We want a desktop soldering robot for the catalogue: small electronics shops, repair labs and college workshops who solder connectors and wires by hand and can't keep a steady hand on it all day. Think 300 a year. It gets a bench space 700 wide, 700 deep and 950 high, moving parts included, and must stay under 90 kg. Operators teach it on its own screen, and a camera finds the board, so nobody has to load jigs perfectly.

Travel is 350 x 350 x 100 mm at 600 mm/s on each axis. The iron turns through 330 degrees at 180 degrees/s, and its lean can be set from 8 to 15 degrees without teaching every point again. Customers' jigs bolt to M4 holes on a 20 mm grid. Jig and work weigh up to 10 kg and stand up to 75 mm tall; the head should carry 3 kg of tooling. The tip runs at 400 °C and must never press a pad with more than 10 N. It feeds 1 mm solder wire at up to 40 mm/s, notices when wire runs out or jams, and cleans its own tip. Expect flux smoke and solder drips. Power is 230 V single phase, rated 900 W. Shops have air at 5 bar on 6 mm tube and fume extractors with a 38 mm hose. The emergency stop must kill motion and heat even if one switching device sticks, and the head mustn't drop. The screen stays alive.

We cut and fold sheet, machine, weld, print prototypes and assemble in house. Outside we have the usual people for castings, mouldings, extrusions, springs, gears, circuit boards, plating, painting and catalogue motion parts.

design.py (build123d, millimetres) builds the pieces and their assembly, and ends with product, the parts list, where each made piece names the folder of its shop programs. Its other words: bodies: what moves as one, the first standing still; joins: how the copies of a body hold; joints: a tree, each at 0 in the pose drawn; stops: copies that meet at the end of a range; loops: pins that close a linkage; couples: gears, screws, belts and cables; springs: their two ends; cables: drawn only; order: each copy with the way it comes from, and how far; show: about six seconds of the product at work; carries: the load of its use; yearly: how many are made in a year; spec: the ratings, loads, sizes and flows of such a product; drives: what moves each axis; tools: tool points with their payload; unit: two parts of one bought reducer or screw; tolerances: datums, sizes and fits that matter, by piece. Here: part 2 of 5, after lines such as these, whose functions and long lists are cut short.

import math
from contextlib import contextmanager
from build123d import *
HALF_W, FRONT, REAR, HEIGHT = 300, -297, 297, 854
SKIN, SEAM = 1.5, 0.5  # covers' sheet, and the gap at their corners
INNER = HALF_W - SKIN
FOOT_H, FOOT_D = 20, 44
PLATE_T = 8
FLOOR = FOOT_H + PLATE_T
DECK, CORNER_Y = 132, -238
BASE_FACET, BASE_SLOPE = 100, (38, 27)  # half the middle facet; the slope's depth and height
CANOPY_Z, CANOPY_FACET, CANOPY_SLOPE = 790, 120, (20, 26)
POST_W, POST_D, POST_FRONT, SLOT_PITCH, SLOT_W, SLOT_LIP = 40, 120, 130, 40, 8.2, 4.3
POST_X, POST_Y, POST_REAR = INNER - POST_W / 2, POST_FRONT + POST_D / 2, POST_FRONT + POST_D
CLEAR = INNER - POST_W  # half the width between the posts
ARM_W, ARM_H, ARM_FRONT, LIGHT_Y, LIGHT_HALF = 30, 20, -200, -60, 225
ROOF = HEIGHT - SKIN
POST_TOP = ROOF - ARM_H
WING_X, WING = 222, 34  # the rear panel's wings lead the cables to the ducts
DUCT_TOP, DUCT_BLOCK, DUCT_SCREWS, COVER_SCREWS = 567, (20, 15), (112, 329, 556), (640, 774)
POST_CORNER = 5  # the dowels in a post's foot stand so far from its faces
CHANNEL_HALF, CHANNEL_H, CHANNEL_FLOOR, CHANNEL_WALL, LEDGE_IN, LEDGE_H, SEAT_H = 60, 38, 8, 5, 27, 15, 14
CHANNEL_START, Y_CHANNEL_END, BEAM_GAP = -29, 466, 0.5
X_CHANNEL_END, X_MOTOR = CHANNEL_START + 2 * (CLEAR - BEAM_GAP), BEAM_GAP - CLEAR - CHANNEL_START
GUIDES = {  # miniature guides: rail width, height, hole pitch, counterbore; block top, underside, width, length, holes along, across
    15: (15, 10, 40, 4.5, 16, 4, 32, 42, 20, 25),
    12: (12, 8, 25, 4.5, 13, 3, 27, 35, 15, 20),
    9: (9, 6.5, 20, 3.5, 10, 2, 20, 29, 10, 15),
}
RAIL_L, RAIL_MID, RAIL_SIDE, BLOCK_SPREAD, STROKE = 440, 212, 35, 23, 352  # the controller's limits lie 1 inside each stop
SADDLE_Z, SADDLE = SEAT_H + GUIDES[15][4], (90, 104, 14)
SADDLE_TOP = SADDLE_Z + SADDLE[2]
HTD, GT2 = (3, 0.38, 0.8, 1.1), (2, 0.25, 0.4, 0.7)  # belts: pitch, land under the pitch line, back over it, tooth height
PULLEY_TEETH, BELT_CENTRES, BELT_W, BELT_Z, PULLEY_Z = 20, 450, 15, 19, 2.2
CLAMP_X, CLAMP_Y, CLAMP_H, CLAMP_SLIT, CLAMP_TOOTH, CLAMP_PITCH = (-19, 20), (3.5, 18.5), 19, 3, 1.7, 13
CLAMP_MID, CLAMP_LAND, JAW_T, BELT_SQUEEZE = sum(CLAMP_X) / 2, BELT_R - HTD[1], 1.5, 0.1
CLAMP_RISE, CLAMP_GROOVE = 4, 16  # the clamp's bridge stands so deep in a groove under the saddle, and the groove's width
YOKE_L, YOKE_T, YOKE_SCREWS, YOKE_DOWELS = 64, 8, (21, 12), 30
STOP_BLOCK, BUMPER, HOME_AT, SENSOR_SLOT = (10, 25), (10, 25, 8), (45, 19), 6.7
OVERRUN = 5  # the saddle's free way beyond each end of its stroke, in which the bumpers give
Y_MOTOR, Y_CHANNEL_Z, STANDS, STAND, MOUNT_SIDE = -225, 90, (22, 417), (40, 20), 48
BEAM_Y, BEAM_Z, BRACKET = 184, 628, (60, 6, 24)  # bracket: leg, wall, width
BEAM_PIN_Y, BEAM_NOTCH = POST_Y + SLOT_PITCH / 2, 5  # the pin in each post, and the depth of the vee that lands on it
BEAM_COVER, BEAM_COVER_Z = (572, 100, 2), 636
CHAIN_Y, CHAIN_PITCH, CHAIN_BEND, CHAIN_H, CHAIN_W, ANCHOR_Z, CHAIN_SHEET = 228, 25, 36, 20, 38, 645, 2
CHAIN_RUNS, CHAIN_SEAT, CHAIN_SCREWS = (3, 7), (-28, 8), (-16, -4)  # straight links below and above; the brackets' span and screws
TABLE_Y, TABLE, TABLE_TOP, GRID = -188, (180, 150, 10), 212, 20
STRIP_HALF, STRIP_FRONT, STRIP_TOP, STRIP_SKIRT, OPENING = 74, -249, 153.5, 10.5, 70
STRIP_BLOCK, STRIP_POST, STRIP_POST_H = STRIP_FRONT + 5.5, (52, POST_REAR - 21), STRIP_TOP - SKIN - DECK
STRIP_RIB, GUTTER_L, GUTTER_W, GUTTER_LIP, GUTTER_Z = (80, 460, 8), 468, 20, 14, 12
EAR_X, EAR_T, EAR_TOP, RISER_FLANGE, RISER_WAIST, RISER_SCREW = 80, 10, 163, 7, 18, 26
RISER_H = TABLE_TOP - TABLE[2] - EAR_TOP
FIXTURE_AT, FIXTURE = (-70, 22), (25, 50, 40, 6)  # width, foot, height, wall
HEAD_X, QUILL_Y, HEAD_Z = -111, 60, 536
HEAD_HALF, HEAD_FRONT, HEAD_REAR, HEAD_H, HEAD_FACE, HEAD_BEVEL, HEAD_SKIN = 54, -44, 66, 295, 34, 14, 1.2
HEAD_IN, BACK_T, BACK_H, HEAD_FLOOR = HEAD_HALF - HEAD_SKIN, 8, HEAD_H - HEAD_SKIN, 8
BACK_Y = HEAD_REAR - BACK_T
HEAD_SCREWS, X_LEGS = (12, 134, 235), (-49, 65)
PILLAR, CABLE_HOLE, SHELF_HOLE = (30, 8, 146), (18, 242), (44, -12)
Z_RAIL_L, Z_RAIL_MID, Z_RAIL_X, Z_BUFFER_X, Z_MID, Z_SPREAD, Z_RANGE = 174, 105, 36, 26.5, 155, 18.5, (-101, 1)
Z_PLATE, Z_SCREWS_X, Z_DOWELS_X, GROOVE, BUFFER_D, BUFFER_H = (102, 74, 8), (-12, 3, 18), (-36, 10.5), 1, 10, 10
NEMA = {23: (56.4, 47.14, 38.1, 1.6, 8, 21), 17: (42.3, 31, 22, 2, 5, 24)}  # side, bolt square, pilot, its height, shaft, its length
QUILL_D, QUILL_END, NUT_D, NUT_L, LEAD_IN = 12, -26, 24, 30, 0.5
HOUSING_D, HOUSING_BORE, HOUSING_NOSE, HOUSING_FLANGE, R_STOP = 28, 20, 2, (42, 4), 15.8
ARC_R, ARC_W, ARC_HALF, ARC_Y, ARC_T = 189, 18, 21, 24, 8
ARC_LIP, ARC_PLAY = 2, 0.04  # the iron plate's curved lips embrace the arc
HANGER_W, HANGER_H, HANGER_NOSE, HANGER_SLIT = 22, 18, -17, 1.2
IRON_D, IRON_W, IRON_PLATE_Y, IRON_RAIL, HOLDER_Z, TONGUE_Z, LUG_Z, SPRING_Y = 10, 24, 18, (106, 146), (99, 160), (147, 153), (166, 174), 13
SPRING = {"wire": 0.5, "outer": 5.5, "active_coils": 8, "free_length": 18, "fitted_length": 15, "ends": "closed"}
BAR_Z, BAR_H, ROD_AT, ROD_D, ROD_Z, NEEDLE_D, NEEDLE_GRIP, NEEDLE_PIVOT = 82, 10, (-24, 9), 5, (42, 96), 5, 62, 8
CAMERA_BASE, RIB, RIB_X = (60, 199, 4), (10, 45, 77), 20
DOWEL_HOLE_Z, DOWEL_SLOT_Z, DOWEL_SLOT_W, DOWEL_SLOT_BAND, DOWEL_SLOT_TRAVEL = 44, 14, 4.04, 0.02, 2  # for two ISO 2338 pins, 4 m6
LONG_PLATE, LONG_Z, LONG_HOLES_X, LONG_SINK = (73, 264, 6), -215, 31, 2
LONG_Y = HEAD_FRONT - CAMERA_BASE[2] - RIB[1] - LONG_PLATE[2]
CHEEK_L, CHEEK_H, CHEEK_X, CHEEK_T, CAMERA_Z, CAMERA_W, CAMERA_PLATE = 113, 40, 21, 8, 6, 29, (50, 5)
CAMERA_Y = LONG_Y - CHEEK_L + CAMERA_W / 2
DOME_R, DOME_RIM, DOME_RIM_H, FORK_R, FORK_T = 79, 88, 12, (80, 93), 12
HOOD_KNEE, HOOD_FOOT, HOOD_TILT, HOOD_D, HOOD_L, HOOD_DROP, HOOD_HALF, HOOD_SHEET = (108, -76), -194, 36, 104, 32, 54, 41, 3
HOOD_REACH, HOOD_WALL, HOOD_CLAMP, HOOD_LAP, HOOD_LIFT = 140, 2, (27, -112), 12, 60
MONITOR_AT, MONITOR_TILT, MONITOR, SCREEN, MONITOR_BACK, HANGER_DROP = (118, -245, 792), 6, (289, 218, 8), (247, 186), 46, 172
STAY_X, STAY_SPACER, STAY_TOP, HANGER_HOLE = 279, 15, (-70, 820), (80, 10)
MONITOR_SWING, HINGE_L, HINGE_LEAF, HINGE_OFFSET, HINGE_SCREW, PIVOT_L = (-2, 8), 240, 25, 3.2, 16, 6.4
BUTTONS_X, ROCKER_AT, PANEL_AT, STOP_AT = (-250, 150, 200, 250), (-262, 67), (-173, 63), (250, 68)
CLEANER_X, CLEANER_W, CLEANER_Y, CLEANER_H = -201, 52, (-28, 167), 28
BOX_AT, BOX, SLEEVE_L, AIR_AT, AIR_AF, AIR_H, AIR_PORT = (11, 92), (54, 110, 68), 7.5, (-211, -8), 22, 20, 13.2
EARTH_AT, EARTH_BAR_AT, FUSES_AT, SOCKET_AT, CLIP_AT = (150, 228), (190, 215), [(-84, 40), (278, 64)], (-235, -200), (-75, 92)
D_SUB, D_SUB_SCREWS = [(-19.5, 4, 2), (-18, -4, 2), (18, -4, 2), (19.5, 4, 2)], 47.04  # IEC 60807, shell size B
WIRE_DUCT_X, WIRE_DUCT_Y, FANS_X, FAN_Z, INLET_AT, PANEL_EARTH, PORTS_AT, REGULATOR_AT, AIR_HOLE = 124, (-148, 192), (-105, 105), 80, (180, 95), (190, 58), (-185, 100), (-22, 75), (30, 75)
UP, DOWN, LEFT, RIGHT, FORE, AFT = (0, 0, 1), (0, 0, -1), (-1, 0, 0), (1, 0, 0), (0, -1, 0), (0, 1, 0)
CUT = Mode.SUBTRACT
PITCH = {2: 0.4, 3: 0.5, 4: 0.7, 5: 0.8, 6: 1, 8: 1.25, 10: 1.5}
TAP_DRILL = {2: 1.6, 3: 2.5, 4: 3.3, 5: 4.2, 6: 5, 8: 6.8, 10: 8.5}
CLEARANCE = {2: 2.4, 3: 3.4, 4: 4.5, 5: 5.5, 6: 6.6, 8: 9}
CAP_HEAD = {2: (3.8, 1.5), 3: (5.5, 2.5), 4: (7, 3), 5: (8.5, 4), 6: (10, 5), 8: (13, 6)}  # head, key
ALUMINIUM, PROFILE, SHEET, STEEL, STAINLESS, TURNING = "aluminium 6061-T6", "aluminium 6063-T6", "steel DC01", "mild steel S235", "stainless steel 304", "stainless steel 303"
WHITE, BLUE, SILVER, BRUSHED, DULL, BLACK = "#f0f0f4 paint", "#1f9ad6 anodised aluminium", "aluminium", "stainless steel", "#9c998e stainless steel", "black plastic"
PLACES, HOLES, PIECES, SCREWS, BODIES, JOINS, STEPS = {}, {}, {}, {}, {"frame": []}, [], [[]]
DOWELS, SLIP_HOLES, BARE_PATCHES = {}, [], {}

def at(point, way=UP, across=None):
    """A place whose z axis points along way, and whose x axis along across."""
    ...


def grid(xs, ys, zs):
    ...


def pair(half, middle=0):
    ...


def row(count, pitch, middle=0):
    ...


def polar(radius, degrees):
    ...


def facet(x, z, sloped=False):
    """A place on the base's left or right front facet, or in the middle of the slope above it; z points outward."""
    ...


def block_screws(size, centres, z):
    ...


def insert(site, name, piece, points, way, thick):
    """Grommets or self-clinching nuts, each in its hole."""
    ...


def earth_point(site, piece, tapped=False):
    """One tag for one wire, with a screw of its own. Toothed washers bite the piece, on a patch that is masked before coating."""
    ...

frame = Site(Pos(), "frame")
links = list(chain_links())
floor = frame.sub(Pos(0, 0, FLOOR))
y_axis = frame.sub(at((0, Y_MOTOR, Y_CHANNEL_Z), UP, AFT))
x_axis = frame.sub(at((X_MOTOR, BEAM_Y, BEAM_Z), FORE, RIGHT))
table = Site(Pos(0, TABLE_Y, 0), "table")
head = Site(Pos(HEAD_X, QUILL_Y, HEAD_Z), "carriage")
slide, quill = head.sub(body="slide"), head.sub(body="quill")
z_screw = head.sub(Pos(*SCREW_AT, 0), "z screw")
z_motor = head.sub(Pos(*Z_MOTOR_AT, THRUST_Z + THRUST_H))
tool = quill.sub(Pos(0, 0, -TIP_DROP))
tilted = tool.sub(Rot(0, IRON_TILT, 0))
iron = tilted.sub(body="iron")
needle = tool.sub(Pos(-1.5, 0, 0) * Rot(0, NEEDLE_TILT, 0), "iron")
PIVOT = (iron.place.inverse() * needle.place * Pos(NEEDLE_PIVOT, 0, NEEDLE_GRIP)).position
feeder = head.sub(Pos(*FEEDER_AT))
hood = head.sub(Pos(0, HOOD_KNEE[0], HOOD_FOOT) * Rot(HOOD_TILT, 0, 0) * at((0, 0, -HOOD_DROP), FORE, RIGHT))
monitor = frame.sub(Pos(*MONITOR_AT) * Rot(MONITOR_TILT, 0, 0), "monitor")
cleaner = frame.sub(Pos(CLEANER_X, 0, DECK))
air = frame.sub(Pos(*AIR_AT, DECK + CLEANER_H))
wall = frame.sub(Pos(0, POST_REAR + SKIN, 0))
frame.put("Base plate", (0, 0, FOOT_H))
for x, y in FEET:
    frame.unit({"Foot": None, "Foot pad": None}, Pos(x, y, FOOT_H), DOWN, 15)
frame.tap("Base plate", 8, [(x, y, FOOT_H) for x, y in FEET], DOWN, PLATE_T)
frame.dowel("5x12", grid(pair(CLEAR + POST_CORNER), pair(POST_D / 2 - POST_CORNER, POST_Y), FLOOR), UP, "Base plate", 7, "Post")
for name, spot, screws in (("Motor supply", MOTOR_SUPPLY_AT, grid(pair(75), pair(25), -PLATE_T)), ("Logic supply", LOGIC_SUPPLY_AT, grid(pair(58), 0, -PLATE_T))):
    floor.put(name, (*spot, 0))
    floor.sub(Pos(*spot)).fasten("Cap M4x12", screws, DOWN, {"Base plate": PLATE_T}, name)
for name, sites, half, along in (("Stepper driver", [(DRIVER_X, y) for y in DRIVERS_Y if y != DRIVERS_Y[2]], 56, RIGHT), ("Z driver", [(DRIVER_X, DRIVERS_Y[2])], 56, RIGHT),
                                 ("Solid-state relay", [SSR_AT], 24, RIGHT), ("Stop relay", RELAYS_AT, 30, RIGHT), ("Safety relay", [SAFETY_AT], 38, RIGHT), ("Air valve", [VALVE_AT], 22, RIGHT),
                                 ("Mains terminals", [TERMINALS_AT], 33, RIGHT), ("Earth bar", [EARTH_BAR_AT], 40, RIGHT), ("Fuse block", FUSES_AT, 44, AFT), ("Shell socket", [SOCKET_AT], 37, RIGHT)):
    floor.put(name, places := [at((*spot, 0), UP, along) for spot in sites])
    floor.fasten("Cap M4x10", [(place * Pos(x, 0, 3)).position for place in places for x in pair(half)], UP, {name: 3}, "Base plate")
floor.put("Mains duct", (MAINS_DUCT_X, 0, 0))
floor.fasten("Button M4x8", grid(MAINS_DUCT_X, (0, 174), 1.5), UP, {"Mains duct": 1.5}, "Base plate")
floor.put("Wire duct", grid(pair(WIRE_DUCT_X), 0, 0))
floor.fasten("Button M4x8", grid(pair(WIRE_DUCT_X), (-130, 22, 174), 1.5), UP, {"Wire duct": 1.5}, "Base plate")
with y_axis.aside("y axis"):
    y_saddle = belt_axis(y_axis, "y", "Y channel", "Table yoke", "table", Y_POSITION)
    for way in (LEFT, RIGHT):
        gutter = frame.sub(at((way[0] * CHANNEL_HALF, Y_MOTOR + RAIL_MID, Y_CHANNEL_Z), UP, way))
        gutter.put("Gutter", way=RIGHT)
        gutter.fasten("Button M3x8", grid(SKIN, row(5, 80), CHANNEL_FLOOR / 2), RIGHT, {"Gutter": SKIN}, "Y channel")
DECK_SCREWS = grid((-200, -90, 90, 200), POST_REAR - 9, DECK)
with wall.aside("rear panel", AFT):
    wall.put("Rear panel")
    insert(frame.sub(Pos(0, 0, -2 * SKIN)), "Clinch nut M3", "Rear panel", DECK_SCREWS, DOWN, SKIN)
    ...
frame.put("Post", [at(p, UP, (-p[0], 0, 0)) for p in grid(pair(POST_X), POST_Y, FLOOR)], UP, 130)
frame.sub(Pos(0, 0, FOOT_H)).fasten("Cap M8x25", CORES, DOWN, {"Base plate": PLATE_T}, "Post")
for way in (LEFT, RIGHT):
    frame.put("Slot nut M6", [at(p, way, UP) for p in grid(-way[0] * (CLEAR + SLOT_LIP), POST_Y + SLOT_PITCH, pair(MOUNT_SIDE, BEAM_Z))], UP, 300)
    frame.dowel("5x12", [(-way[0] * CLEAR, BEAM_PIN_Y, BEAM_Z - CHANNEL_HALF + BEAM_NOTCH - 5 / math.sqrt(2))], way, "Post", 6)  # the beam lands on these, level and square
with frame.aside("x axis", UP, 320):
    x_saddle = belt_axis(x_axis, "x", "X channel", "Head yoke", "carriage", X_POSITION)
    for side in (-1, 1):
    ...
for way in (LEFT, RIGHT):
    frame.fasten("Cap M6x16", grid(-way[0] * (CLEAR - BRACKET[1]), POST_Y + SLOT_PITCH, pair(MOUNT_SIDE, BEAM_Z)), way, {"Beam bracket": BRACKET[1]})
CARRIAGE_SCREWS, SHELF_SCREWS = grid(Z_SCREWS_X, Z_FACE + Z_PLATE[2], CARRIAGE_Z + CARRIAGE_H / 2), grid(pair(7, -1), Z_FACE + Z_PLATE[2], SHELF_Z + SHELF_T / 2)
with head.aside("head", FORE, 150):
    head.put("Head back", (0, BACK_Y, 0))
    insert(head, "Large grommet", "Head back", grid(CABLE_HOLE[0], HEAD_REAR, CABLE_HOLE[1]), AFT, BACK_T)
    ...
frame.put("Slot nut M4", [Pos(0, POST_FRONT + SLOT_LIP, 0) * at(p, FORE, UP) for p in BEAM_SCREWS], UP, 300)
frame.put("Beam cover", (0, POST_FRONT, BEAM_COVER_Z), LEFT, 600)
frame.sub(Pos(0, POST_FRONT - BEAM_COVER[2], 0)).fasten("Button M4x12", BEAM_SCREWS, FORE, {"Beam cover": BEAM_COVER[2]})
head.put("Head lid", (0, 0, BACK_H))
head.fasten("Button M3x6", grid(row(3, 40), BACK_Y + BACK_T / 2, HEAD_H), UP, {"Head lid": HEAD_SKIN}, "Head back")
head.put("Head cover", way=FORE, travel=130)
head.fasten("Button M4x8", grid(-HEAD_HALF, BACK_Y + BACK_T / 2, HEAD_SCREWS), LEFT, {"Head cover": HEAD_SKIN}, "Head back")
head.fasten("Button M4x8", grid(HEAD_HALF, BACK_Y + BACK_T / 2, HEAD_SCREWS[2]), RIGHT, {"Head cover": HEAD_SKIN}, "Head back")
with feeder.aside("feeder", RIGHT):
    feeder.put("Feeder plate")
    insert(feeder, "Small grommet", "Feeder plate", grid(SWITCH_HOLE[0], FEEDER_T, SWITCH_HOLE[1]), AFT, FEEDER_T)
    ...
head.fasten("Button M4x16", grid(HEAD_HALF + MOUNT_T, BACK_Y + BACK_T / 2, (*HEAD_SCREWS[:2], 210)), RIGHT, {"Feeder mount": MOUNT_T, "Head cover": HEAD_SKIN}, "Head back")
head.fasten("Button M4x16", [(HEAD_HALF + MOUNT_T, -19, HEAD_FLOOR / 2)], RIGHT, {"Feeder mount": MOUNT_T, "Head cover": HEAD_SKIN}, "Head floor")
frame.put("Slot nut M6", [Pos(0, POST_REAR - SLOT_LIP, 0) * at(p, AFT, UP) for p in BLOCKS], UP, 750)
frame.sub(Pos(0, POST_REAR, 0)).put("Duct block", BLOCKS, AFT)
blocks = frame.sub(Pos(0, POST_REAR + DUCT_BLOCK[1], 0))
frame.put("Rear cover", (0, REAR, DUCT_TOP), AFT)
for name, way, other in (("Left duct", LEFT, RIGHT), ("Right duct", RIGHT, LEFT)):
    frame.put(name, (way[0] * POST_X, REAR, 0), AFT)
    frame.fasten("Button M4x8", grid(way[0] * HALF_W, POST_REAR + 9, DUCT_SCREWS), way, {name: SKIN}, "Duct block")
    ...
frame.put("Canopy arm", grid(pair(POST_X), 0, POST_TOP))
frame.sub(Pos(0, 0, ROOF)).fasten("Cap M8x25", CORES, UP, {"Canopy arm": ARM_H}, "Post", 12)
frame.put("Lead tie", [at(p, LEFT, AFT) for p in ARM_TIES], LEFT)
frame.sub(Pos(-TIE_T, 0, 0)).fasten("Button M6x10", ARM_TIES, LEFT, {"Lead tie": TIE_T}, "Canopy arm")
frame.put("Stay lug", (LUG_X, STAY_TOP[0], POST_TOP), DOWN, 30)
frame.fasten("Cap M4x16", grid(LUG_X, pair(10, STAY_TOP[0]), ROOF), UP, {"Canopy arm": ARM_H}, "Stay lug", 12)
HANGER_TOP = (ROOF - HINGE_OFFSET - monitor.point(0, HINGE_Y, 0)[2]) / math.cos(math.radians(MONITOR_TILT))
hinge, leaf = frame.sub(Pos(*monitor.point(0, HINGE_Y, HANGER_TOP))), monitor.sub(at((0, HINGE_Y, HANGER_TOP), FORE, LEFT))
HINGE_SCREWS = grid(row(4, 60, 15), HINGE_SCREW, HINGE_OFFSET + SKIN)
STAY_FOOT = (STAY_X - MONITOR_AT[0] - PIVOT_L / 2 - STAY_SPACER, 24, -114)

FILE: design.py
with frame.aside("canopy", UP, 300):
    frame.put("Canopy", (0, 0, CANOPY_Z))
    frame.put("Work light", (0, LIGHT_Y, ROOF), DOWN)
    frame.fasten("Button M4x10", grid(pair(LIGHT_HALF + 9), LIGHT_Y, HEIGHT), UP, {"Canopy": SKIN, "Work light": SKIN})
    frame.put("Lock nut M4", [at(p, DOWN) for p in grid(pair(LIGHT_HALF + 9), LIGHT_Y, ROOF - SKIN)], DOWN, 25)
    with frame.aside("monitor", DOWN):
        monitor.put("Monitor hanger")
        insert(monitor, "Large grommet", "Monitor hanger", grid(HANGER_HOLE[0], MONITOR_BACK + SKIN, HANGER_HOLE[1]), AFT, SKIN)
        insert(leaf, "Clinch nut M4", "Monitor hanger", HINGE_SCREWS, UP, SKIN)
        insert(monitor.sub(Pos(-SKIN, 0, 0)), "Clinch nut M4", "Monitor hanger", [STAY_FOOT], LEFT, SKIN)
        JOINS.append([*monitor.unit({"Monitor": None, "Screen": None}, way=FORE), "glue"])
        monitor.fasten("Button M4x8", grid(pair(37.5), MONITOR_BACK + SKIN, pair(37.5, -95)), AFT, {"Monitor hanger": SKIN}, "Monitor")  # VESA 75
        monitor.step([hinge.copy("Monitor hinge"), leaf.copy("Monitor hinge leaf")], AFT)
        leaf.sub(Pos(0, 0, -2 * SKIN)).fasten("Button M4x8", HINGE_SCREWS, DOWN, {"Monitor hinge leaf": SKIN})
    hinge.fasten("Button M4x10", HINGE_SCREWS, UP, {"Canopy": SKIN, "Monitor hinge": SKIN})
    hinge.sub(Pos(0, 0, -2 * SKIN)).put("Lock nut M4", [at(p, DOWN) for p in HINGE_SCREWS], path=[[0, 0, -15], [0, 50, 0], [0, 0, -300]])
frame.fasten("Button M4x8", grid(pair(POST_X), (-180, -20, 120, 210), HEIGHT), UP, {"Canopy": SKIN}, "Canopy arm")
STAY_ENDS = Vector(STAY_X, *monitor.point(*STAY_FOOT)[1:]), Vector(STAY_X, *STAY_TOP)
stay = frame.sub(at(STAY_ENDS[0], STAY_ENDS[1] - STAY_ENDS[0], RIGHT), "stay")
STAY_L = (STAY_ENDS[1] - STAY_ENDS[0]).length
STAY_STROKE = [STAY_L - (STAY_ENDS[1] - (hinge.place * Rot(a, 0, 0) * hinge.place.inverse() * Pos(STAY_ENDS[0])).position).length for a in MONITOR_SWING]
monitor.put("Stay spacer", at(STAY_FOOT, RIGHT), RIGHT)
frame.step([stay.copy("Monitor stay"), stay.copy("Stay rod", body="stay rod")], path=[[0, 0, -60], [60, 0, 0]])
foot_eye, top_eye = frame.sub(at(STAY_ENDS[0] - (PIVOT_L / 2, 0, 0), RIGHT), "monitor"), frame.sub(at(STAY_ENDS[1] + (PIVOT_L / 2, 0, 0), LEFT))
for eye, screw, into, path in ((foot_eye, "Cap M4x30", None, [[40, 0, 0]]), (top_eye, "Cap M4x16", "Stay lug", [[-20, 0, 0], [0, 0, -100], [100, 0, 0]])):
    eye.put("Pivot sleeve", path=path)
    eye.put("Thick washer", (0, 0, PIVOT_L), path=path)
    eye.fasten(screw, [(0, 0, PIVOT_L + 2)], UP, {"washer and sleeve": PIVOT_L + 2}, into, path=path)

# Shell with its controls and the tip cleaner. It is plugged in while it stands before the base, and slides on as its harness folds into a loop
floor.put("Shell plug", (*SOCKET_AT, 0), travel=20)
floor.fasten("Cap M3x8", grid(pair(D_SUB_SCREWS / 2, SOCKET_AT[0]), SOCKET_AT[1], 21), UP, {"Shell plug": 3}, "Shell socket")
with frame.aside("shell", path=[[0, 0, 10], [0, -600, 0]]):
    frame.put("Base shell")
    earth_point(shell_earth := cleaner.sub(at((-8, 70, -SKIN), DOWN, RIGHT)), "Base shell")
    clip = frame.sub(at((CLIP_AT[0], FRONT + SKIN, CLIP_AT[1]), AFT, RIGHT))
    JOINS.append([*clip.put("Harness clip"), "Base shell-1", "glue"])
    frame.put("Strip block", (0, STRIP_BLOCK, DECK))
    frame.fasten("Button M3x6", grid(pair(20), STRIP_BLOCK, DECK - SKIN), DOWN, {"Base shell": SKIN}, "Strip block")
    frame.put("Strip post", strip_posts := grid(pair(STRIP_POST[0]), STRIP_POST[1], DECK))
    frame.sub(Pos(0, 0, -SKIN)).fasten("Button M3x6", strip_posts, DOWN, {"Base shell": SKIN})
    for x in BUTTONS_X:
        frame.sub(facet(x, 0, True)).put("Push button")
        frame.sub(facet(x, 0, True)).put("Button nut", (0, 0, -SKIN), DOWN, 35)
    frame.sub(facet(*STOP_AT)).put("Emergency stop")
    frame.sub(facet(*STOP_AT)).put("Stop nut", (0, 0, -SKIN), DOWN, 45)
    JOINS.append([*frame.sub(facet(*ROCKER_AT)).put("Rocker switch"), "Base shell-1", "snap"])
    panel, display = frame.sub(facet(*PANEL_AT)).unit({"Temperature panel": None, "Temperature display": None})
    JOINS += [[panel, "Base shell-1", "snap"], [display, panel, "glue"]]
    with cleaner.aside("cleaner"):
        catcher, sleeves, feet = cleaner.sub(Pos(*BOX_AT, CLEANER_H + SLEEVE_L)), grid((-19, 7), pair(40), -SLEEVE_L), grid(pair(15), (CLEANER_Y[0] + 10, CLEANER_Y[1] - 10), 0)
        cleaner.put("Cleaner base")
        insert(cleaner.sub(Pos(0, 0, SKIN)), "Clinch nut M3", "Cleaner base", feet, UP, SKIN)
        insert(catcher.sub(Pos(0, 0, -SKIN)), "Clinch nut M3", "Cleaner base", sleeves, DOWN, SKIN)
        air.put("Air block", Rot(0, 0, 90))
        air.fasten("Button M4x6", [(0, 0, -SKIN)], DOWN, {"Cleaner base": SKIN}, "Air block")
        air.put("Air fitting", at((-AIR_AF / 2, 0, AIR_PORT), LEFT), LEFT)
        air.tap("Air block", 5, [(-AIR_AF / 2, 0, AIR_PORT)], LEFT, 4)
        air.tap("Air block", 8, [(0, 0, AIR_H)], UP, 5)
        air.unit({"Hose valve": None, "Jointed hose": None, "Hose nozzle": None}, Pos(0, 0, AIR_H))
        catcher.put("Spacer sleeve", sleeves)
        catcher.put("Cleaner box", travel=100)
        insert(catcher.sub(Pos(-SKIN, 0, 0)), "Clinch nut M3", "Cleaner box", lid_screws := grid(BOX[0] / 2, (0, 40), BOX[2] - 17), LEFT, SKIN)
        catcher.sub(Pos(0, 0, SLEEVE_L + SKIN)).fasten("Button M3x12", sleeves, UP, {"Cleaner box": SKIN})
        JOINS.append([*catcher.put("Brass wool", (0, 0, SKIN), travel=100), "Cleaner box-1", "rests"])
        catcher.put("Cleaner lid", (0, 0, BOX[2]))
        catcher.sub(Pos(1, 0, 0)).fasten("Button M3x4", lid_screws, RIGHT, {"Cleaner lid": 1})
    cleaner.sub(Pos(0, 0, -SKIN)).fasten("Button M3x6", feet, DOWN, {"Base shell": SKIN})
for way in (LEFT, RIGHT):
    frame.fasten("Button M4x8", grid(way[0] * HALF_W, (-205, -48, 111), FOOT_H + PLATE_T / 2), way, {"Base shell": SKIN}, "Base plate")
frame.fasten("Button M3x6", DECK_SCREWS, UP, {"Base shell": SKIN})

# Table
y_saddle.put("Table yoke")
y_saddle.fasten("Cap M4x12", grid(*map(pair, YOKE_SCREWS), YOKE_T), UP, {"Table yoke": YOKE_T}, "Saddle", 4.5)
with frame.aside("cover strip"):
    JOINS.append([*frame.put("Cover strip", (0, 0, STRIP_TOP)), *frame.put("Strip rib", (0, 0, STRIP_TOP - SKIN), DOWN), "glue"])
for way in (LEFT, RIGHT):
    frame.fasten("Button M3x6", grid(way[0] * STRIP_HALF, STRIP_BLOCK, DECK + 5), way, {"Cover strip": SKIN}, "Strip block")
frame.sub(Pos(0, 0, STRIP_TOP - DECK)).fasten("Button M3x6", strip_posts, UP, {"Cover strip": SKIN})
table.put("Riser", grid(pair(EAR_X), 0, EAR_TOP))
table.fasten("Cap M4x14", grid(pair(EAR_X), pair(RISER_SCREW), EAR_TOP + RISER_FLANGE), UP, {"Riser": RISER_FLANGE}, "Table yoke")
table.dowel("4x10", grid(pair(EAR_X), 0, TABLE_TOP - TABLE[2]), UP, "Riser", 6, "Table")
table.put("Table", (0, 0, TABLE_TOP - TABLE[2]))
table.fasten("Cap M5x10", grid(pair(EAR_X), pair(RISER_SCREW), TABLE_TOP), UP, {"Table": TABLE[2]}, "Riser", 6)
table.tap("Table", 4, grid(row(8, GRID), row(7, GRID), TABLE_TOP), UP, TABLE[2])
table.put("Fixture", (*FIXTURE_AT, TABLE_TOP))
table.fasten("Sunk M4x12", grid(FIXTURE_AT[0], (2 * GRID, 3 * GRID), TABLE_TOP + FIXTURE[3]), UP, {"Fixture": FIXTURE[3]})
table.put("Board stop", (-GRID / 2, GRID, TABLE_TOP))
table.fasten("Button M4x12", [(-GRID / 2, GRID, TABLE_TOP + 5)], UP, {})

# Iron on its arc: its tilt, the needle's three settings and the camera's height are clamped by screws and have no joints
with tool.aside("iron unit", DOWN, 30):
    tilted.put("Iron plate")
    cushion = tilted.sub(at((0, IRON_PLATE_Y, sum(IRON_RAIL) / 2), FORE, UP))
    BLOCK_AT = (GUIDES[9][7] - IRON_RAIL[1] + IRON_RAIL[0]) / 2
    cushion.step([cushion.copy("Rail 9"), cushion.copy("Guide block 9", (BLOCK_AT, 0, 0), "iron")])
    cushion.fasten("Cap M3x12", grid(pair(GUIDES[9][2] / 2), 0, IRON_PLATE_Y - ARC_Y - ARC_LIP), DOWN, {"Iron plate": ARC_Y + ARC_LIP - IRON_PLATE_Y}, "Rail 9")
    with iron.aside("iron holder", FORE):
        iron.put("Iron holder")
        iron.put("Cushion spring", (0, SPRING_Y, LUG_Z[0] - SPRING["fitted_length"]))
    cushion.sub(body="iron").fasten("Cap M3x20", block_screws(9, [(BLOCK_AT, 0, 0)], 27.5), UP, {"Iron holder": 17.5}, "Guide block 9")
    CUSHION_STOP = tilted.fasten("Cap M3x16", [(0, SPRING_Y, LUG_Z[1])], UP, {}, "Iron plate")[0]
    iron.put("Iron", travel=160)
    iron.fasten("Set M4x4", grid(0, -9.5, (106, 140)), FORE, {}, "Iron holder", 0.5)
    iron.put("Needle bar", (0, 0, BAR_Z), DOWN, 80)
    iron.fasten("Set M4x4", [(0, -9.5, BAR_Z + BAR_H / 2)], FORE, {}, "Needle bar", 0.5)
    iron.put("Tip", way=DOWN)
    iron.put("Sleeve nut", way=DOWN)
    iron.put("Needle rod", (*ROD_AT, ROD_Z[0]), DOWN)
    iron.fasten("Set M3x4", [(ROD_AT[0] - 7, ROD_AT[1], BAR_Z + BAR_H / 2)], LEFT, {}, "Needle bar", 0.5)
    iron.put("Needle link", (*ROD_AT, PIVOT.Z), DOWN, 15)
    iron.fasten("Set M3x4", [(ROD_AT[0], ROD_AT[1] + 6.5, PIVOT.Z)], AFT, {}, "Needle link")
    needle.put("Needle clamp", (0, 0, NEEDLE_GRIP), FORE)
    needle.fasten("Cap M3x16", [(NEEDLE_PIVOT, -4, NEEDLE_GRIP)], FORE, {"Needle clamp": 8}, "Needle link")
    needle.put("Needle", travel=80)
    needle.fasten("Set M3x4", [(-6.5, 0, NEEDLE_GRIP)], LEFT, {}, "Needle clamp")
    tool.put("Arc", (0, ARC_Y, 0), AFT)
    tilt_screws = [(x, ARC_Y + ARC_T, math.sqrt(ARC_R**2 - x**2)) for x in pair(6)]
    tilted.put("Thick washer", [at(p, AFT) for p in tilt_screws], AFT)
    tilted.sub(Pos(0, 2, 0)).fasten("Cap M4x16", tilt_screws, AFT, {"washer": 2, "slot": ARC_T}, "Iron plate")
    tool.dowel("3x10", grid(pair(8), ARC_Y, ARC_R - 5), FORE, "Arc", 6, "Arc hanger")
    quill.put("Arc hanger", (0, 0, QUILL_END), FORE)
    tool.fasten("Cap M4x14", grid(pair(5.5), ARC_Y + ARC_T, ARC_R), AFT, {"Arc": ARC_T}, "Arc hanger")
quill.fasten("Set M4x6", [(HANGER_W / 2, 0, QUILL_END + HANGER_H / 2)], RIGHT, {}, "Arc hanger")  # the hanger stops on the quill's collar, and this screw clocks it on the flat
quill.fasten("Cap M4x20", [(-HANGER_W / 2, -11.5, QUILL_END + HANGER_H / 2)], LEFT, {"Arc hanger": (HANGER_W - HANGER_SLIT) / 2}, "Arc hanger", gap=HANGER_SLIT)
JOINS.append(["Arc hanger-1", "Quill-1", "clamp"])

# Fume hood: its carrier stands at its lowest, and slides up for tall work. The hose and the extractor that go on its spigot are the workshop's
HOOD_SCREWS = [polar(26, a) for a in (90, 210, 330)]

with head.aside("fume hood", AFT):
    head.put("Hood bracket")
    head.put("Hood carrier", way=FORE)
    head.fasten("Button M4x8", grid(pair(HOOD_CLAMP[0]), HOOD_KNEE[0], HOOD_CLAMP[1]), FORE, {"slot": HOOD_SHEET}, "Hood bracket")
    hood.put("Fume hood")
    hood.fasten("Button M4x12", [(*p, HOOD_WALL) for p in HOOD_SCREWS], UP, {"Fume hood": HOOD_WALL})
    hood.put("Lock nut M4", [at((*p, -HOOD_SHEET), DOWN) for p in HOOD_SCREWS], DOWN, 30)
head.fasten("Button M4x10", grid(pair(18), HEAD_REAR + HOOD_SHEET, 14), AFT, {"Hood bracket": HOOD_SHEET}, "Head back")

# Camera and dome light: one unit on two dowels and four screws, which comes off for service with its settings untouched
RIB_HOLES = row(7, 10, 43)
CAMERA_DOWELS = grid(0, HEAD_FRONT + HEAD_SKIN, (DOWEL_SLOT_Z, DOWEL_HOLE_Z))
head.dowel("4x10", CAMERA_DOWELS[:1], FORE, "Head pillar", 5)  # clocks the unit, in the base's slot
head.dowel("4x10", CAMERA_DOWELS[1:], FORE, "Head pillar", 5, "Camera base")  # locates it, in a reamed hole
with head.aside("camera unit", FORE):
    head.put("Camera base", (0, HEAD_FRONT, 0))
    head.put("Camera rib", grid(pair(RIB_X), HEAD_FRONT - CAMERA_BASE[2], 0), FORE)
    head.fasten("Sunk M4x12", grid(pair(RIB_X), HEAD_FRONT, (12, 65)), AFT, {"Camera base": CAMERA_BASE[2]}, "Camera rib")
    head.tap("Camera rib", 3, grid(RIB_X, LONG_Y + LONG_PLATE[2], RIB_HOLES), FORE, 6)
    with head.aside("dome", FORE):
        head.put("Long plate", (0, LONG_Y, LONG_Z))
        head.tap("Long plate", 4, grid(pair(LONG_HOLES_X), LONG_Y, row(9, 20, CAMERA_Z - 50)), FORE, LONG_PLATE[2])
        head.put("Dome fork", (0, CAMERA_Y, LONG_Z), FORE)
        head.fasten("Cap M4x14", grid(pair(20), LONG_Y + LONG_PLATE[2], LONG_Z + FORK_T / 2), AFT, {"Long plate": LONG_PLATE[2]}, "Dome fork")
        head.put("Dome light", (0, CAMERA_Y, LONG_Z), DOWN, 90)
        dome, rim_screws = head.sub(Pos(0, CAMERA_Y, LONG_Z)), [(*polar(84.5, a), 0) for a in (0, 60, 120, 180)]
        dome.tap("Dome fork", 3, rim_screws, DOWN, FORK_T)
        dome.sub(Pos(0, 0, -DOME_RIM_H)).fasten("Button M3x20", rim_screws, DOWN, {"Dome light": DOME_RIM_H})
    head.fasten("Cap M3x10", grid(pair(RIB_X), LONG_Y, RIB_HOLES[2:4]), FORE, {"slot": LONG_PLATE[2]}, sink=LONG_SINK)
    tie_mount = head.sub(at((-LONG_HOLES_X, LONG_Y, CAMERA_Z - 130), FORE, RIGHT))
    tie_mount.put("Tie mount")
    tie_mount.fasten("Button M4x8", [(0, 0, 2)], UP, {"Tie mount": 2})
    camera = head.sub(Pos(0, CAMERA_Y, CAMERA_Z))
    with head.aside("camera", FORE):
        camera.put("Camera plate", (0, -CAMERA_W / 2, 0))
        head.put("Camera cheek", [Pos(side * CHEEK_X, LONG_Y, CAMERA_Z) * Rot(0, 90 - 90 * side, 0) for side in (-1, 1)], AFT)
        camera.fasten("Cap M3x12", grid(pair(CHEEK_X), -CAMERA_W / 2 - CAMERA_PLATE[1], row(3, 15)), FORE, {"Camera plate": CAMERA_PLATE[1]}, "Camera cheek")
        camera.put("Camera", way=UP)
        camera.fasten("Cap M3x8", [(x, -CAMERA_W / 2 - CAMERA_PLATE[1], z) for x, z in ((0, 6), (-10, -16), (10, -16))], FORE, {"Camera plate": CAMERA_PLATE[1]}, "Camera")
        camera.unit({"Lens": None, "Lens ring": None}, Pos(0, 0, -CHEEK_H / 2), DOWN)
        camera.put("Camera plug", (-7, 0, 22))
    head.fasten("Cap M4x12", grid(pair(LONG_HOLES_X), LONG_Y - 6, pair(10, CAMERA_Z)), FORE, {"slot": 6})
head.fasten("Button M4x12", grid(pair(10), HEAD_FRONT - CAMERA_BASE[2], (68, 119)), FORE, {"Camera base": CAMERA_BASE[2], "Head cover": HEAD_SKIN}, "Head pillar")

for site, *entry in SLIP_HOLES:
    site.hole(*entry)


# ---------------------------------------------------------------- Features

def made(name, material, finish, **words):
    def enter(function):
        PIECES[name] = {"folder": name.lower().replace(" ", "_"), "material": material, "finish": finish, **words}
        return function
    return enter


def bought(name, sold_as, material, finish, grams, **words):
    def enter(function):
        PIECES[name] = {"bought": sold_as, "material": material, "finish": finish, "grams": grams, **words}
        return function
    return enter


def thread(d, start, end, male=False, pitch=None):
    start, end = (p if isinstance(p, tuple) else (0, 0, p) for p in (start, end))
    return {"male": male, "d": d, "pitch": pitch or PITCH[d], "from": list(start), "to": list(end)}


def block(x, y, z, mode=Mode.ADD):
    """A box between limits; a single number is a width about the middle."""
    x, y, z = (sorted(v) if isinstance(v, tuple) else pair(v / 2) for v in (x, y, z))
    with Locations((x[0], y[0], z[0])):
        Box(x[1] - x[0], y[1] - y[0], z[1] - z[0], align=Align.MIN, mode=mode)


def across(axis, span):
    """The sketch plane from which an extrusion covers span along the axis. Its coordinates: y, z on "x"; x, z on "y"; x, y on "z"."""
    return {"x": Plane.YZ.offset(min(span)), "y": Plane.XZ.offset(-max(span)), "z": Plane.XY.offset(min(span))}[axis]


def sketched(plane, corners):
    """An outline; a corner's third number is its radius."""
    with BuildSketch(plane) as outline:
        points = [c[:2] for c in corners]
        Polygon(*points[:: 1 if sum(a[0] * b[1] - a[1] * b[0] for a, b in zip(points, points[1:] + points[:1])) > 0 else -1], align=None)
        for corner in corners:
            if len(corner) > 2:
                fillet(outline.vertices().sort_by_distance((*corner[:2], 0))[0], corner[2])
    return outline.sketch


def prism(axis, span, corners, mode=Mode.ADD):
    extrude(sketched(across(axis, span), corners), abs(span[1] - span[0]), mode=mode)


def rectangle(u, v, *radius):
    u, v = (s if isinstance(s, tuple) else pair(s / 2) for s in (u, v))
    return [(u[0], v[0], *radius), (u[1], v[0], *radius), (u[1], v[1], *radius), (u[0], v[1], *radius)]


def mirrored(half):
    return half + [(-c[0], *c[1:]) for c in half[::-1]]


def rounds(axis, span, d, centres=((0, 0),), mode=Mode.ADD):
    with BuildSketch(across(axis, span)) as circles:
        with Locations(*centres):
            Circle(d / 2)
    extrude(circles.sketch, abs(span[1] - span[0]), mode=mode)


def bore(axis, span, d, centres=((0, 0),)):
    rounds(axis, span, d, centres, CUT)


def lead_in(d, mouth, way=UP):
    """The chamfer at the mouth of a seat."""
    with Locations(at(mouth, way)):
        Cone(d / 2, d / 2 + LEAD_IN, LEAD_IN, align=(Align.CENTER, Align.CENTER, Align.MAX), mode=CUT)


def slots(axis, span, width, travel, centres, turn=0):
    with BuildSketch(across(axis, span)) as outlines:
        with Locations(*centres):
            SlotCenterToCenter(travel, width, rotation=turn)
    extrude(outlines.sketch, abs(span[1] - span[0]), mode=CUT)


def hexagon(flats, span, mode=Mode.ADD):
    prism("z", span, [polar(flats / math.sqrt(3), a) for a in range(30, 360, 60)], mode)


def turned(profile, mode=Mode.ADD):
    """A profile of (radius, z) revolved about z."""
    revolve(sketched(Plane.XZ, profile), Axis.Z, mode=mode)


def stepped(*steps, hole=0):
    """A stepped round piece from (diameter, z from, z to)."""
    turned([(hole / 2, steps[0][1]), *[(d / 2, z) for d, *ends in steps for z in ends], (hole / 2, steps[-1][2])])


def spots(us, vs):
    return [p[:2] for p in grid(us, vs, 0)]


def holes(name):
    """The piece's screw and dowel holes, from its hole table. A blind hole that would leave a thin floor goes through."""
    body, cutters = BuildPart._get_context(log=False).part, []
    for mouth, way, kind, d, depth, sink in HOLES.get(name, []):
        inward = Plane(mouth, z_dir=-Vector(way))
        steps = [(d, depth)]
        if kind in ("clear", "sunk"):
            steps = [(CLEARANCE[d], depth)] + [(math.ceil(CAP_HEAD[d][0] + 0.5), sink)] * bool(sink)
        elif kind == "set" or kind == "tapped" and "bought" in PIECES[name]:
            steps = [(d, depth + 0.7)]
        elif kind in ("tapped", "reamed"):
            steps = [(d, depth + 1.5 * PITCH[d]), (TAP_DRILL[d], depth + 3.2 * PITCH[d])] if kind == "tapped" else [(d, depth + 1.3)]
            beyond = steps[-1][1] + 0.2 * d + 0.8
            if not body.is_inside(inward.from_local_coords((0, 0, beyond))):
                steps = [(d, beyond)]
        cutters += [Solid.make_cylinder(size / 2, length, inward) for size, length in steps]
        if kind == "sunk":
            cutters.append(Solid.make_cone(1.12 * d, d / 2, 0.62 * d, inward))
    if cutters:
        add(cutters, mode=CUT)


def folded(t, *outlines):
    """Sheet metal, bent at an inside radius of t. The outlines are the faces of one skin, the first anticlockwise as seen from outside.
    Each face folds from the first one with which it shares an edge; other shared edges are corner seams."""
    faces, parents = [], []
    sides = lambda face: list(zip(face, face[1:] + face[:1]))
    for outline in outlines:
        face = [Vector(p) for p in outline]
        parents.append(next((k for k, f in enumerate(faces) if any((a, b) in sides(f) or (b, a) in sides(f) for a, b in sides(face))), None))
        faces.append(face[::-1] if faces and any(s in sides(faces[parents[-1]]) for s in sides(face)) else face)
    normals = [sum((a.cross(b) for a, b in sides(f)), Vector()).normalized() for f in faces]
    solids, tangents = [], {}
    for k, (face, normal) in enumerate(zip(faces, normals)):
        lines = []
        for a, b in sides(face):
            other = next((j for j, f in enumerate(faces) if (b, a) in sides(f)), None)
            out, back = (b - a).cross(normal).normalized(), 0
            if other is not None:
                half = math.tan(math.radians(normal.get_angle(normals[other])) / 2)
                if k == parents[other] or other == parents[k]:
                    back = half * t * (2 if normals[other].dot(out) > 0 else 1)
                else:
                    back = half * t + SEAM / 2 if half < 0.7 else (t + SEAM) * (k < other)
            lines.append((a - out * back, b - a, out, other))
        flat = [p + u * ((q - p).dot(out) / u.dot(out)) for (q, _, out, _), (p, u, _, _) in zip(lines[-1:] + lines, lines)]
        tangents |= {(k, line[3]): side for line, side in zip(lines, sides(flat))}
        solids.append(Solid.extrude(Face(Wire.make_polygon(flat)), normal * -t))
    for k, parent in list(enumerate(parents))[1:]:
        (a, b), (c, d), normal = tangents[parent, k], tangents[k, parent], normals[parent]
        along = (b - a).normalized()
        a, b = a + along * max((d - a).dot(along), 0), b + along * min((c - b).dot(along), 0)
        turn = normal.cross(normals[k])
        centre = a + normal * (-2 * t if turn.dot(along) > 0 else t)
        solids.append(Solid.revolve(Face(Wire.make_polygon([a, b, b - normal * t, a - normal * t])), normal.get_angle(normals[k]), Axis(centre, turn)))
    add(solids[0].fuse(*solids[1:]))


def strip(t, axis, span, path):
    """Sheet metal of one section. The path is its skin; the metal lies to the path's left."""
    plane, width = across(axis, span), abs(span[1] - span[0])
    folded(t, *[[plane.from_local_coords(p) for p in ((*a, 0), (*b, 0), (*b, width), (*a, width))] for a, b in zip(path, path[1:])])


def faceted(low, top, middle, slope, side_end, rear):
    """Top, three slopes, three fronts and two sides of the shell or the canopy; rear: further corners of the top's right half."""
    sweep = math.atan2(CORNER_Y - FRONT, HALF_W - middle)
    brow = mirrored([(-HALF_W, CORNER_Y), (-middle, FRONT)])
    crest = mirrored([(-HALF_W, CORNER_Y + slope[0] / math.cos(sweep)), (slope[0] * math.tan(sweep / 2) - middle, FRONT + slope[0])])
    knee = top - slope[1]
    faces = [[(*p, top) for p in crest + mirrored([(HALF_W, side_end), *rear])]]
    faces += [[(*crest[k], top), (*brow[k], knee), (*brow[k + 1], knee), (*crest[k + 1], top)] for k in range(3)]
    faces += [[(*brow[k], knee), (*brow[k], low), (*brow[k + 1], low), (*brow[k + 1], knee)] for k in range(3)]
    faces += [[(*crest[k], top), (*brow[k], knee), (*brow[k], low), (brow[k][0], side_end, low), (brow[k][0], side_end, top)] for k in (0, 3)]
    folded(SKIN, *faces)


def head_outline(inset, rear):
    shift = inset * math.tan(math.atan2(HEAD_BEVEL, HEAD_HALF - HEAD_FACE) / 2), inset * math.tan(math.atan2(HEAD_HALF - HEAD_FACE, HEAD_BEVEL) / 2)
    return mirrored([(inset - HEAD_HALF, rear), (inset - HEAD_HALF, HEAD_FRONT + HEAD_BEVEL + shift[1]), (shift[0] - HEAD_FACE, HEAD_FRONT + inset)])


# ---------------------------------------------------------------- Made pieces: base and frame

@made("Base plate", STEEL, "zinc steel")
def make_base_plate():
    with BuildPart() as plate:
        ear = POST_REAR + WING - SKIN
        prism("z", (0, PLATE_T), mirrored([(BASE_FACET, FRONT + 2), (INNER, CORNER_Y + 2), (INNER, ear), (WING_X + WING, ear), (WING_X + SKIN, POST_REAR)]))
        holes("Base plate")
    return plate.part


@made("Base shell", SHEET, WHITE)
def make_base_shell():
    with BuildPart() as shell:
        notch, ear, back = POST_FRONT - SEAM, WING_X + WING, POST_REAR + SKIN
        faceted(FOOT_H, DECK, BASE_FACET, BASE_SLOPE, notch, [(CLEAR - 2 * SEAM, notch), (CLEAR - 2 * SEAM, POST_REAR - SEAM), (ear, POST_REAR - SEAM), (ear, back + WING), (WING_X, back)])
        prism("z", (DECK - SKIN, DECK), rectangle(2 * OPENING, pair((STROKE + SADDLE[0]) / 2 + OVERRUN, Y_MOTOR + RAIL_MID), 2), CUT)
        with Locations(*[facet(x, 0, True) for x in BUTTONS_X]):
            Cylinder(22.3 / 2, 4 * SKIN, mode=CUT)
        with Locations(facet(*STOP_AT)):
            Cylinder(16.3 / 2, 4 * SKIN, mode=CUT)
        with Locations(facet(*ROCKER_AT)):
            Box(13.2, 19.2, 4 * SKIN, mode=CUT)
        with Locations(facet(*PANEL_AT)):
            Box(74.2, 56.2, 4 * SKIN, mode=CUT)
        holes("Base shell")
    return shell.part


@made("Rear panel", SHEET, WHITE)
def make_rear_panel():
    with BuildPart() as panel:
        top, wall_span = DECK - SKIN, (-SKIN, 0)
        wings = [[(s * WING_X, 0, FOOT_H), (s * WING_X, 0, top), (s * (WING_X + WING), WING, top), (s * (WING_X + WING), WING, FOOT_H)] for s in (-1, 1)]
        folded(SKIN, mirrored([(-WING_X, 0, FOOT_H), (-WING_X, 0, top)]), mirrored([(WING_X, 0, top), (WING_X - 4, -18, top)]), *wings)
        for x in FANS_X:  # fan grilles
            for z, length in zip(row(7, 7, FAN_Z), (24, 38, 46, 48, 46, 38, 24)):
                slots("y", wall_span, 4.5, length, [(x, z)])
        for x, z in (INLET_AT, PORTS_AT):
            prism("y", wall_span, rectangle(pair(24, x), pair(14, z), 1), CUT)
        holes("Rear panel")
    return panel.part


def post_section():
    """Outline and hollows of the 40 x 120 profile with slot 8."""
    lip = [(SLOT_W / 2, 0), (SLOT_W / 2, SLOT_LIP), (10, SLOT_LIP), (10, 7), (4.5, 12.2)]
    slot, cells = mirrored([(-u, depth) for u, depth in lip]), row(3, SLOT_PITCH)
    w, d = POST_W / 2, POST_D / 2
    corner = lambda x, y, start: [(x + polar(3, start + a)[0], y + polar(3, start + a)[1]) for a in range(0, 91, 30)]
    half = [(u, depth - d) for u, depth in slot] + corner(w - 3, 3 - d, -90) + [(w - depth, y + u) for y in cells for u, depth in slot] + corner(w - 3, d - 3, 0)
    hollows = [mirrored([(6.5, y - 13), (12, y - 7.5), (14, y - 7.5), (14, y + 7.5), (12, y + 7.5), (6.5, y + 13)]) for y in pair(SLOT_PITCH / 2)]
    hollows += [rectangle(pair(2.5, x), pair(2.5, y)) for x, y in spots(POST_CORNER - w, pair(d - POST_CORNER))]
    return half + [(-x, -y) for x, y in half], hollows


@made("Post", PROFILE, BLUE)
def make_post():
    with BuildPart() as post:
        outline, hollows = post_section()
        prism("z", (0, POST_TOP - FLOOR), outline)
        for hollow in hollows:
            prism("z", (0, POST_TOP - FLOOR), hollow, CUT)
        holes("Post")
    return post.part


@made("Duct block", ALUMINIUM, SILVER)
def make_duct_block():
    with BuildPart() as piece:
        block(POST_W, (0, DUCT_BLOCK[1]), DUCT_BLOCK[0])
        holes("Duct block")
    return piece.part


def duct(name, side):
    with BuildPart() as piece:
        x, front, top, sill, mouth = POST_W / 2 + SKIN, POST_REAR - REAR, DUCT_TOP - SEAM, DECK + SEAM, POST_REAR + WING + 2 - REAR
        outer = [(side * x, y, z) for y, z in ((0, FOOT_H), (0, top), (front, top), (front, FOOT_H))]
        inner = [(-side * x, y, z) for y, z in ((0, FOOT_H), (0, top), (front, top), (front, sill), (mouth, sill), (mouth, FOOT_H))]
        folded(SKIN, mirrored([(-x, 0, FOOT_H), (-x, 0, top)]), outer, inner)
        holes(name)
    return piece.part


@made("Left duct", SHEET, WHITE)
def make_left_duct():
    return duct("Left duct", -1)


@made("Right duct", SHEET, WHITE)
def make_right_duct():
    return duct("Right duct", 1)


@made("Rear cover", SHEET, WHITE)
def make_rear_cover():
    with BuildPart() as cover:
        top, front = HEIGHT - DUCT_TOP, POST_REAR - REAR
        sides = [[(x, 0, 0), (x, 0, top), (x, front, top), (x, front, 0)] for x in pair(HALF_W)]
        folded(SKIN, mirrored([(-HALF_W, 0, 0), (-HALF_W, 0, top)]), mirrored([(HALF_W, 0, top), (HALF_W, front, top)]), *sides)
        holes("Rear cover")
    return cover.part


@made("Canopy", SHEET, WHITE)
def make_canopy():
    with BuildPart() as canopy:
        faceted(0, HEIGHT - CANOPY_Z, CANOPY_FACET, CANOPY_SLOPE, POST_REAR - SEAM, [])
        holes("Canopy")
    return canopy.part


@made("Canopy arm", ALUMINIUM, SILVER)
def make_canopy_arm():
    with BuildPart() as arm:
        block(ARM_W, (ARM_FRONT, POST_REAR), (0, ARM_H))
        holes("Canopy arm")
    return arm.part


@made("Monitor hanger", SHEET, WHITE)
def make_monitor_hanger():
    with BuildPart() as hanger:
        x, back, front, low = STAY_FOOT[0], MONITOR_BACK + SKIN, MONITOR[2] + SEAM, -HANGER_DROP
        sides = [[(s, y, z) for y, z in ((back, low), (back, HANGER_TOP), (back - 14, HANGER_TOP - 6), (front, 15), (front, low))] for s in pair(x)]
        folded(SKIN, mirrored([(-x, back, low), (-x, back, HANGER_TOP)]), mirrored([(x, back, low), (x, front, low)]), *sides)
        holes("Monitor hanger")
    return hanger.part


@made("Stay lug", ALUMINIUM, SILVER)
def make_stay_lug():
    with BuildPart() as lug:
        block(10, 30, (-20, 0))
        holes("Stay lug")
    return lug.part


# ---------------------------------------------------------------- Made pieces: belt axes and table

CHANNEL_SECTION = mirrored([(CHANNEL_HALF, 0), (CHANNEL_HALF, CHANNEL_H), (CHANNEL_HALF - CHANNEL_WALL, CHANNEL_H), (CHANNEL_HALF - CHANNEL_WALL, LEDGE_H), (LEDGE_IN, LEDGE_H), (LEDGE_IN, CHANNEL_FLOOR)])


def channel(name, end):
    with BuildPart() as piece:
        prism("x", (CHANNEL_START, end), CHANNEL_SECTION)
        block((CHANNEL_START, end), 2 * RAIL_SIDE + GUIDES[15][0], (SEAT_H, LEDGE_H), CUT)  # rail seats with their shoulders
        bore("z", (0, CHANNEL_FLOOR), NEMA[23][2] + 0.1)  # NEMA 23 pilot
        slots("z", (0, CHANNEL_FLOOR), 5.5, 5, [(BELT_CENTRES, 0)])  # belt tension
        bore("y", (CHANNEL_HALF - CHANNEL_WALL, CHANNEL_HALF), 6, [(RAIL_MID, BELT_Z)])  # the belt brings each screw of its clamp to this hole
        holes(name)
    return piece.part


@made("Y channel", PROFILE, SILVER)
def make_y_channel():
    return channel("Y channel", Y_CHANNEL_END)


@made("X channel", PROFILE, SILVER)
def make_x_channel():
    return channel("X channel", X_CHANNEL_END)


@made("Channel stand", ALUMINIUM, SILVER)
def make_channel_stand():
    with BuildPart() as stand:
        block(*STAND, (0, Y_CHANNEL_Z - FLOOR))
        holes("Channel stand")
    return stand.part


@made("Beam bracket", ALUMINIUM, SILVER)
def make_beam_bracket():
    with BuildPart() as bracket:
        leg, t, width = BRACKET
        prism("z", pair(width / 2), [(0, 0), (leg, 0), (leg, t), (t, t), (t, leg), (0, leg)])
        for side in (-1, 1):
            y, edge = BEAM_PIN_Y - BEAM_Y, side * width / 2
            prism("x", (0, t), [(y - BEAM_NOTCH, edge), (y, edge - side * BEAM_NOTCH), (y + BEAM_NOTCH, edge)], CUT)
        holes("Beam bracket")
    return bracket.part


@made("Saddle", ALUMINIUM, SILVER)
def make_saddle():
    with BuildPart() as saddle:
        prism("z", (0, SADDLE[2]), rectangle(*SADDLE[:2], 2))
        block(SADDLE[0], pair(CLAMP_GROOVE / 2, sum(CLAMP_Y) / 2), (0, CLAMP_RISE), CUT)  # for the belt clamp
        holes("Saddle")
    return saddle.part


CLAMP_TEETH = spots(row((CLAMP_X[1] - CLAMP_X[0]) // HTD[0], HTD[0], CLAMP_MID), CLAMP_LAND - 0.3)


@made("Belt clamp", ALUMINIUM, SILVER)
def make_belt_clamp():
    with BuildPart() as clamp:
        block(CLAMP_X, CLAMP_Y, (-CLAMP_H, CLAMP_RISE))
        block(CLAMP_X, (CLAMP_LAND, CLAMP_LAND + CLAMP_SLIT), (-CLAMP_H, BELT_W + 0.7 - CLAMP_H), CUT)
        bore("z", (-CLAMP_H, CLAMP_RISE), CLAMP_TOOTH, CLAMP_TEETH)  # 1.59 wide at the land, so that the HTD 3M teeth, 1.68 wide, wedge in
        holes("Belt clamp")
    return clamp.part


@made("Belt jaw", STAINLESS, BRUSHED)
def make_belt_jaw():  # three set screws press it on the belt's back
    with BuildPart() as jaw:
        prism("y", (0, JAW_T), rectangle(CLAMP_X[1] - CLAMP_X[0], BELT_W, 1))
    return jaw.part


@made("Stop block", ALUMINIUM, SILVER)
def make_stop_block():
    with BuildPart() as piece:
        block(*STOP_BLOCK, (0, CHANNEL_H - LEDGE_H))
        holes("Stop block")
    return piece.part


@made("Gutter", SHEET, WHITE)
def make_gutter():  # keeps solder that falls past the channel from the supplies, and carries the deck's edge
    with BuildPart() as piece:
        top = DECK - SKIN - Y_CHANNEL_Z
        strip(SKIN, "y", pair(GUTTER_L / 2), [(GUTTER_W + GUTTER_LIP, top), (GUTTER_W, top), (GUTTER_W, GUTTER_Z), (0, GUTTER_Z), (0, 0)])
        holes("Gutter")
    return piece.part


@made("Axis flag", STAINLESS, BRUSHED)
def make_axis_flag():
    with BuildPart() as flag:
        a, b, y = -SADDLE[0] / 2, 10 - SADDLE[0] / 2, -CHANNEL_HALF - SENSOR_SLOT - 0.5
        folded(1, [(*p, 1) for p in rectangle((a, b), (y, -24))], [(x, y, z) for x, z in ((a, 1), (b, 1), (b, -5), (20, -5), (20, -14), (a, -14))])
        holes("Axis flag")
    return flag.part


@made("Table yoke", ALUMINIUM, SILVER)
def make_table_yoke():
    with BuildPart() as yoke:
        top = EAR_TOP - Y_CHANNEL_Z - SADDLE_TOP
        block(YOKE_L, 2 * EAR_X + EAR_T, (0, top))
        block(YOKE_L, 2 * EAR_X - EAR_T, (YOKE_T, top), CUT)
        holes("Table yoke")
    return yoke.part


@made("Head yoke", ALUMINIUM, SILVER)
def make_head_yoke():
    with BuildPart() as yoke:
        top, leg = BEAM_Y - SADDLE_TOP - QUILL_Y - HEAD_REAR, 5.5
        block(YOKE_L, (X_LEGS[0] - leg, X_LEGS[1] + leg), (0, top))
        block(YOKE_L, (X_LEGS[0] + leg, X_LEGS[1] - leg), (YOKE_T, top), CUT)
        holes("Head yoke")
    return yoke.part


@made("Strip block", ALUMINIUM, SILVER)
def make_strip_block():
    with BuildPart() as piece:
        block(2 * (STRIP_HALF - SKIN), 8, (0, 10))
        holes("Strip block")
    return piece.part


@made("Cover strip", SHEET, WHITE)
def make_cover_strip():
    with BuildPart() as cover:
        low, end = DECK + SEAM - STRIP_TOP, POST_REAR + SKIN
        skirt = [(STRIP_FRONT, 0), (STRIP_FRONT, low), (STRIP_FRONT + 17, low), (STRIP_FRONT + 17, -STRIP_SKIRT), (end, -STRIP_SKIRT), (end, 0)]
        ends = [mirrored([(STRIP_HALF, y, 0), (STRIP_HALF, y, z)]) for y, z in ((STRIP_FRONT, low), (end, -STRIP_SKIRT))]  # the rear skirt keeps fingers from the idler
        folded(SKIN, [(*p, 0) for p in rectangle(2 * STRIP_HALF, (STRIP_FRONT, end))], *ends, *[[(x, *p) for p in skirt] for x in pair(STRIP_HALF)])
        holes("Cover strip")
    return cover.part


@made("Strip rib", ALUMINIUM, SILVER)
def make_strip_rib():  # bonded under the cover strip with structural acrylic
    with BuildPart() as rib:
        block(*STRIP_RIB[:2], (-STRIP_RIB[2], 0))
    return rib.part


@made("Riser", ALUMINIUM, SILVER)
def make_riser():
    with BuildPart() as riser:
        half, neck = YOKE_L / 2, RISER_H - RISER_FLANGE
        prism("x", pair(EAR_T / 2), mirrored([(half, 0), (half, RISER_FLANGE), (RISER_WAIST, RISER_FLANGE, 4.2), (RISER_WAIST, neck, 4.2), (half, neck), (half, RISER_H)]))
        holes("Riser")
    return riser.part


@made("Table", ALUMINIUM, SILVER)
def make_table():
    with BuildPart() as plate:
        prism("z", (0, TABLE[2]), rectangle(*TABLE[:2], 4))
        holes("Table")
    return plate.part


@made("Fixture", ALUMINIUM, SILVER)
def make_fixture():
    with BuildPart() as fixture:
        width, foot, height, t = FIXTURE
        prism("y", (0, t), mirrored([(width / 2, 0), (width / 2, height, 3)]))
        block(width, (0, foot), (0, t))
        slots("y", (0, t), 4.5, 22, [(0, height - 17)], 90)
        holes("Fixture")
    return fixture.part

@made("Beam cover", SHEET, WHITE)
def make_beam_cover():
    with BuildPart() as cover:
        prism("y", (-BEAM_COVER[2], 0), rectangle(*BEAM_COVER[:2], 1.5))
        holes("Beam cover")
    return cover.part


@made("Chain anchor", SHEET, WHITE)
def make_chain_anchor():
    with BuildPart() as bracket:
        strip(CHAIN_SHEET, "x", CHAIN_SEAT, [(POST_REAR - BEAM_Y, 0), (0, 0), (0, -25)])
        holes("Chain anchor")
    return bracket.part


@made("Chain bracket", SHEET, WHITE)
def make_chain_bracket():
    with BuildPart() as bracket:
        strip(CHAIN_SHEET, "x", CHAIN_SEAT, [(POST_REAR - QUILL_Y - HEAD_REAR, 0), (0, 0), (0, -25)])
        holes("Chain bracket")
    return bracket.part


# ---------------------------------------------------------------- Made pieces: head

@made("Head back", ALUMINIUM, SILVER)
def make_head_back():
    with BuildPart() as back:
        block(2 * HEAD_IN, (0, BACK_T), (0, BACK_H))
        for x in pair(Z_RAIL_X):  # each rail lies against the left wall of its groove
            prism("y", (0, GROOVE), rectangle((x - GUIDES[12][0] / 2, x + GUIDES[12][0] / 2 + 0.5), pair(Z_RAIL_L / 2 + 3.5, Z_RAIL_MID), 3.2), CUT)
        keys = [(x, z) for x, _, z in CARRIAGE_SCREWS + SHELF_SCREWS] + spots(pair(YOKE_SCREWS[0]), pair(YOKE_SCREWS[1], BEAM_Z - HEAD_Z))
        bore("y", (0, BACK_T), 9, keys)  # ways for the driver
        holes("Head back")
    return back.part


@made("Head cover", SHEET, WHITE)
def make_head_cover():
    with BuildPart() as cover:
        strip(HEAD_SKIN, "z", (0, HEAD_H), head_outline(0, HEAD_REAR))
        bore("y", (HEAD_FRONT, HEAD_FRONT + HEAD_SKIN), 5, [(x, z) for x, _, z in CAMERA_DOWELS])
        holes("Head cover")
    return cover.part


@made("Head lid", SHEET, WHITE)
def make_head_lid():
    with BuildPart() as lid:
        prism("z", (0, HEAD_SKIN), [(*p, 1.5) for p in head_outline(HEAD_SKIN + SEAM, HEAD_REAR)])
        holes("Head lid")
    return lid.part


@made("Head floor", ALUMINIUM, SILVER)
def make_head_floor():  # it guides nothing: the quill's housing passes with 1 all round, and the ball screw ends free above it
    with BuildPart() as plate:
        outline = head_outline(HEAD_SKIN, BACK_Y)
        prism("z", (0, HEAD_FLOOR), [outline[0], *[(*p, 4) for p in outline[1:-1]], outline[-1]])
        bore("z", (0, HEAD_FLOOR), HOUSING_D + 2)
        holes("Head floor")
    return plate.part


@made("Head pillar", ALUMINIUM, SILVER)
def make_head_pillar():  # carries the camera behind the cover
    with BuildPart() as pillar:
        block(PILLAR[0], (0, PILLAR[1]), (0, PILLAR[2]))
        holes("Head pillar")
    return pillar.part
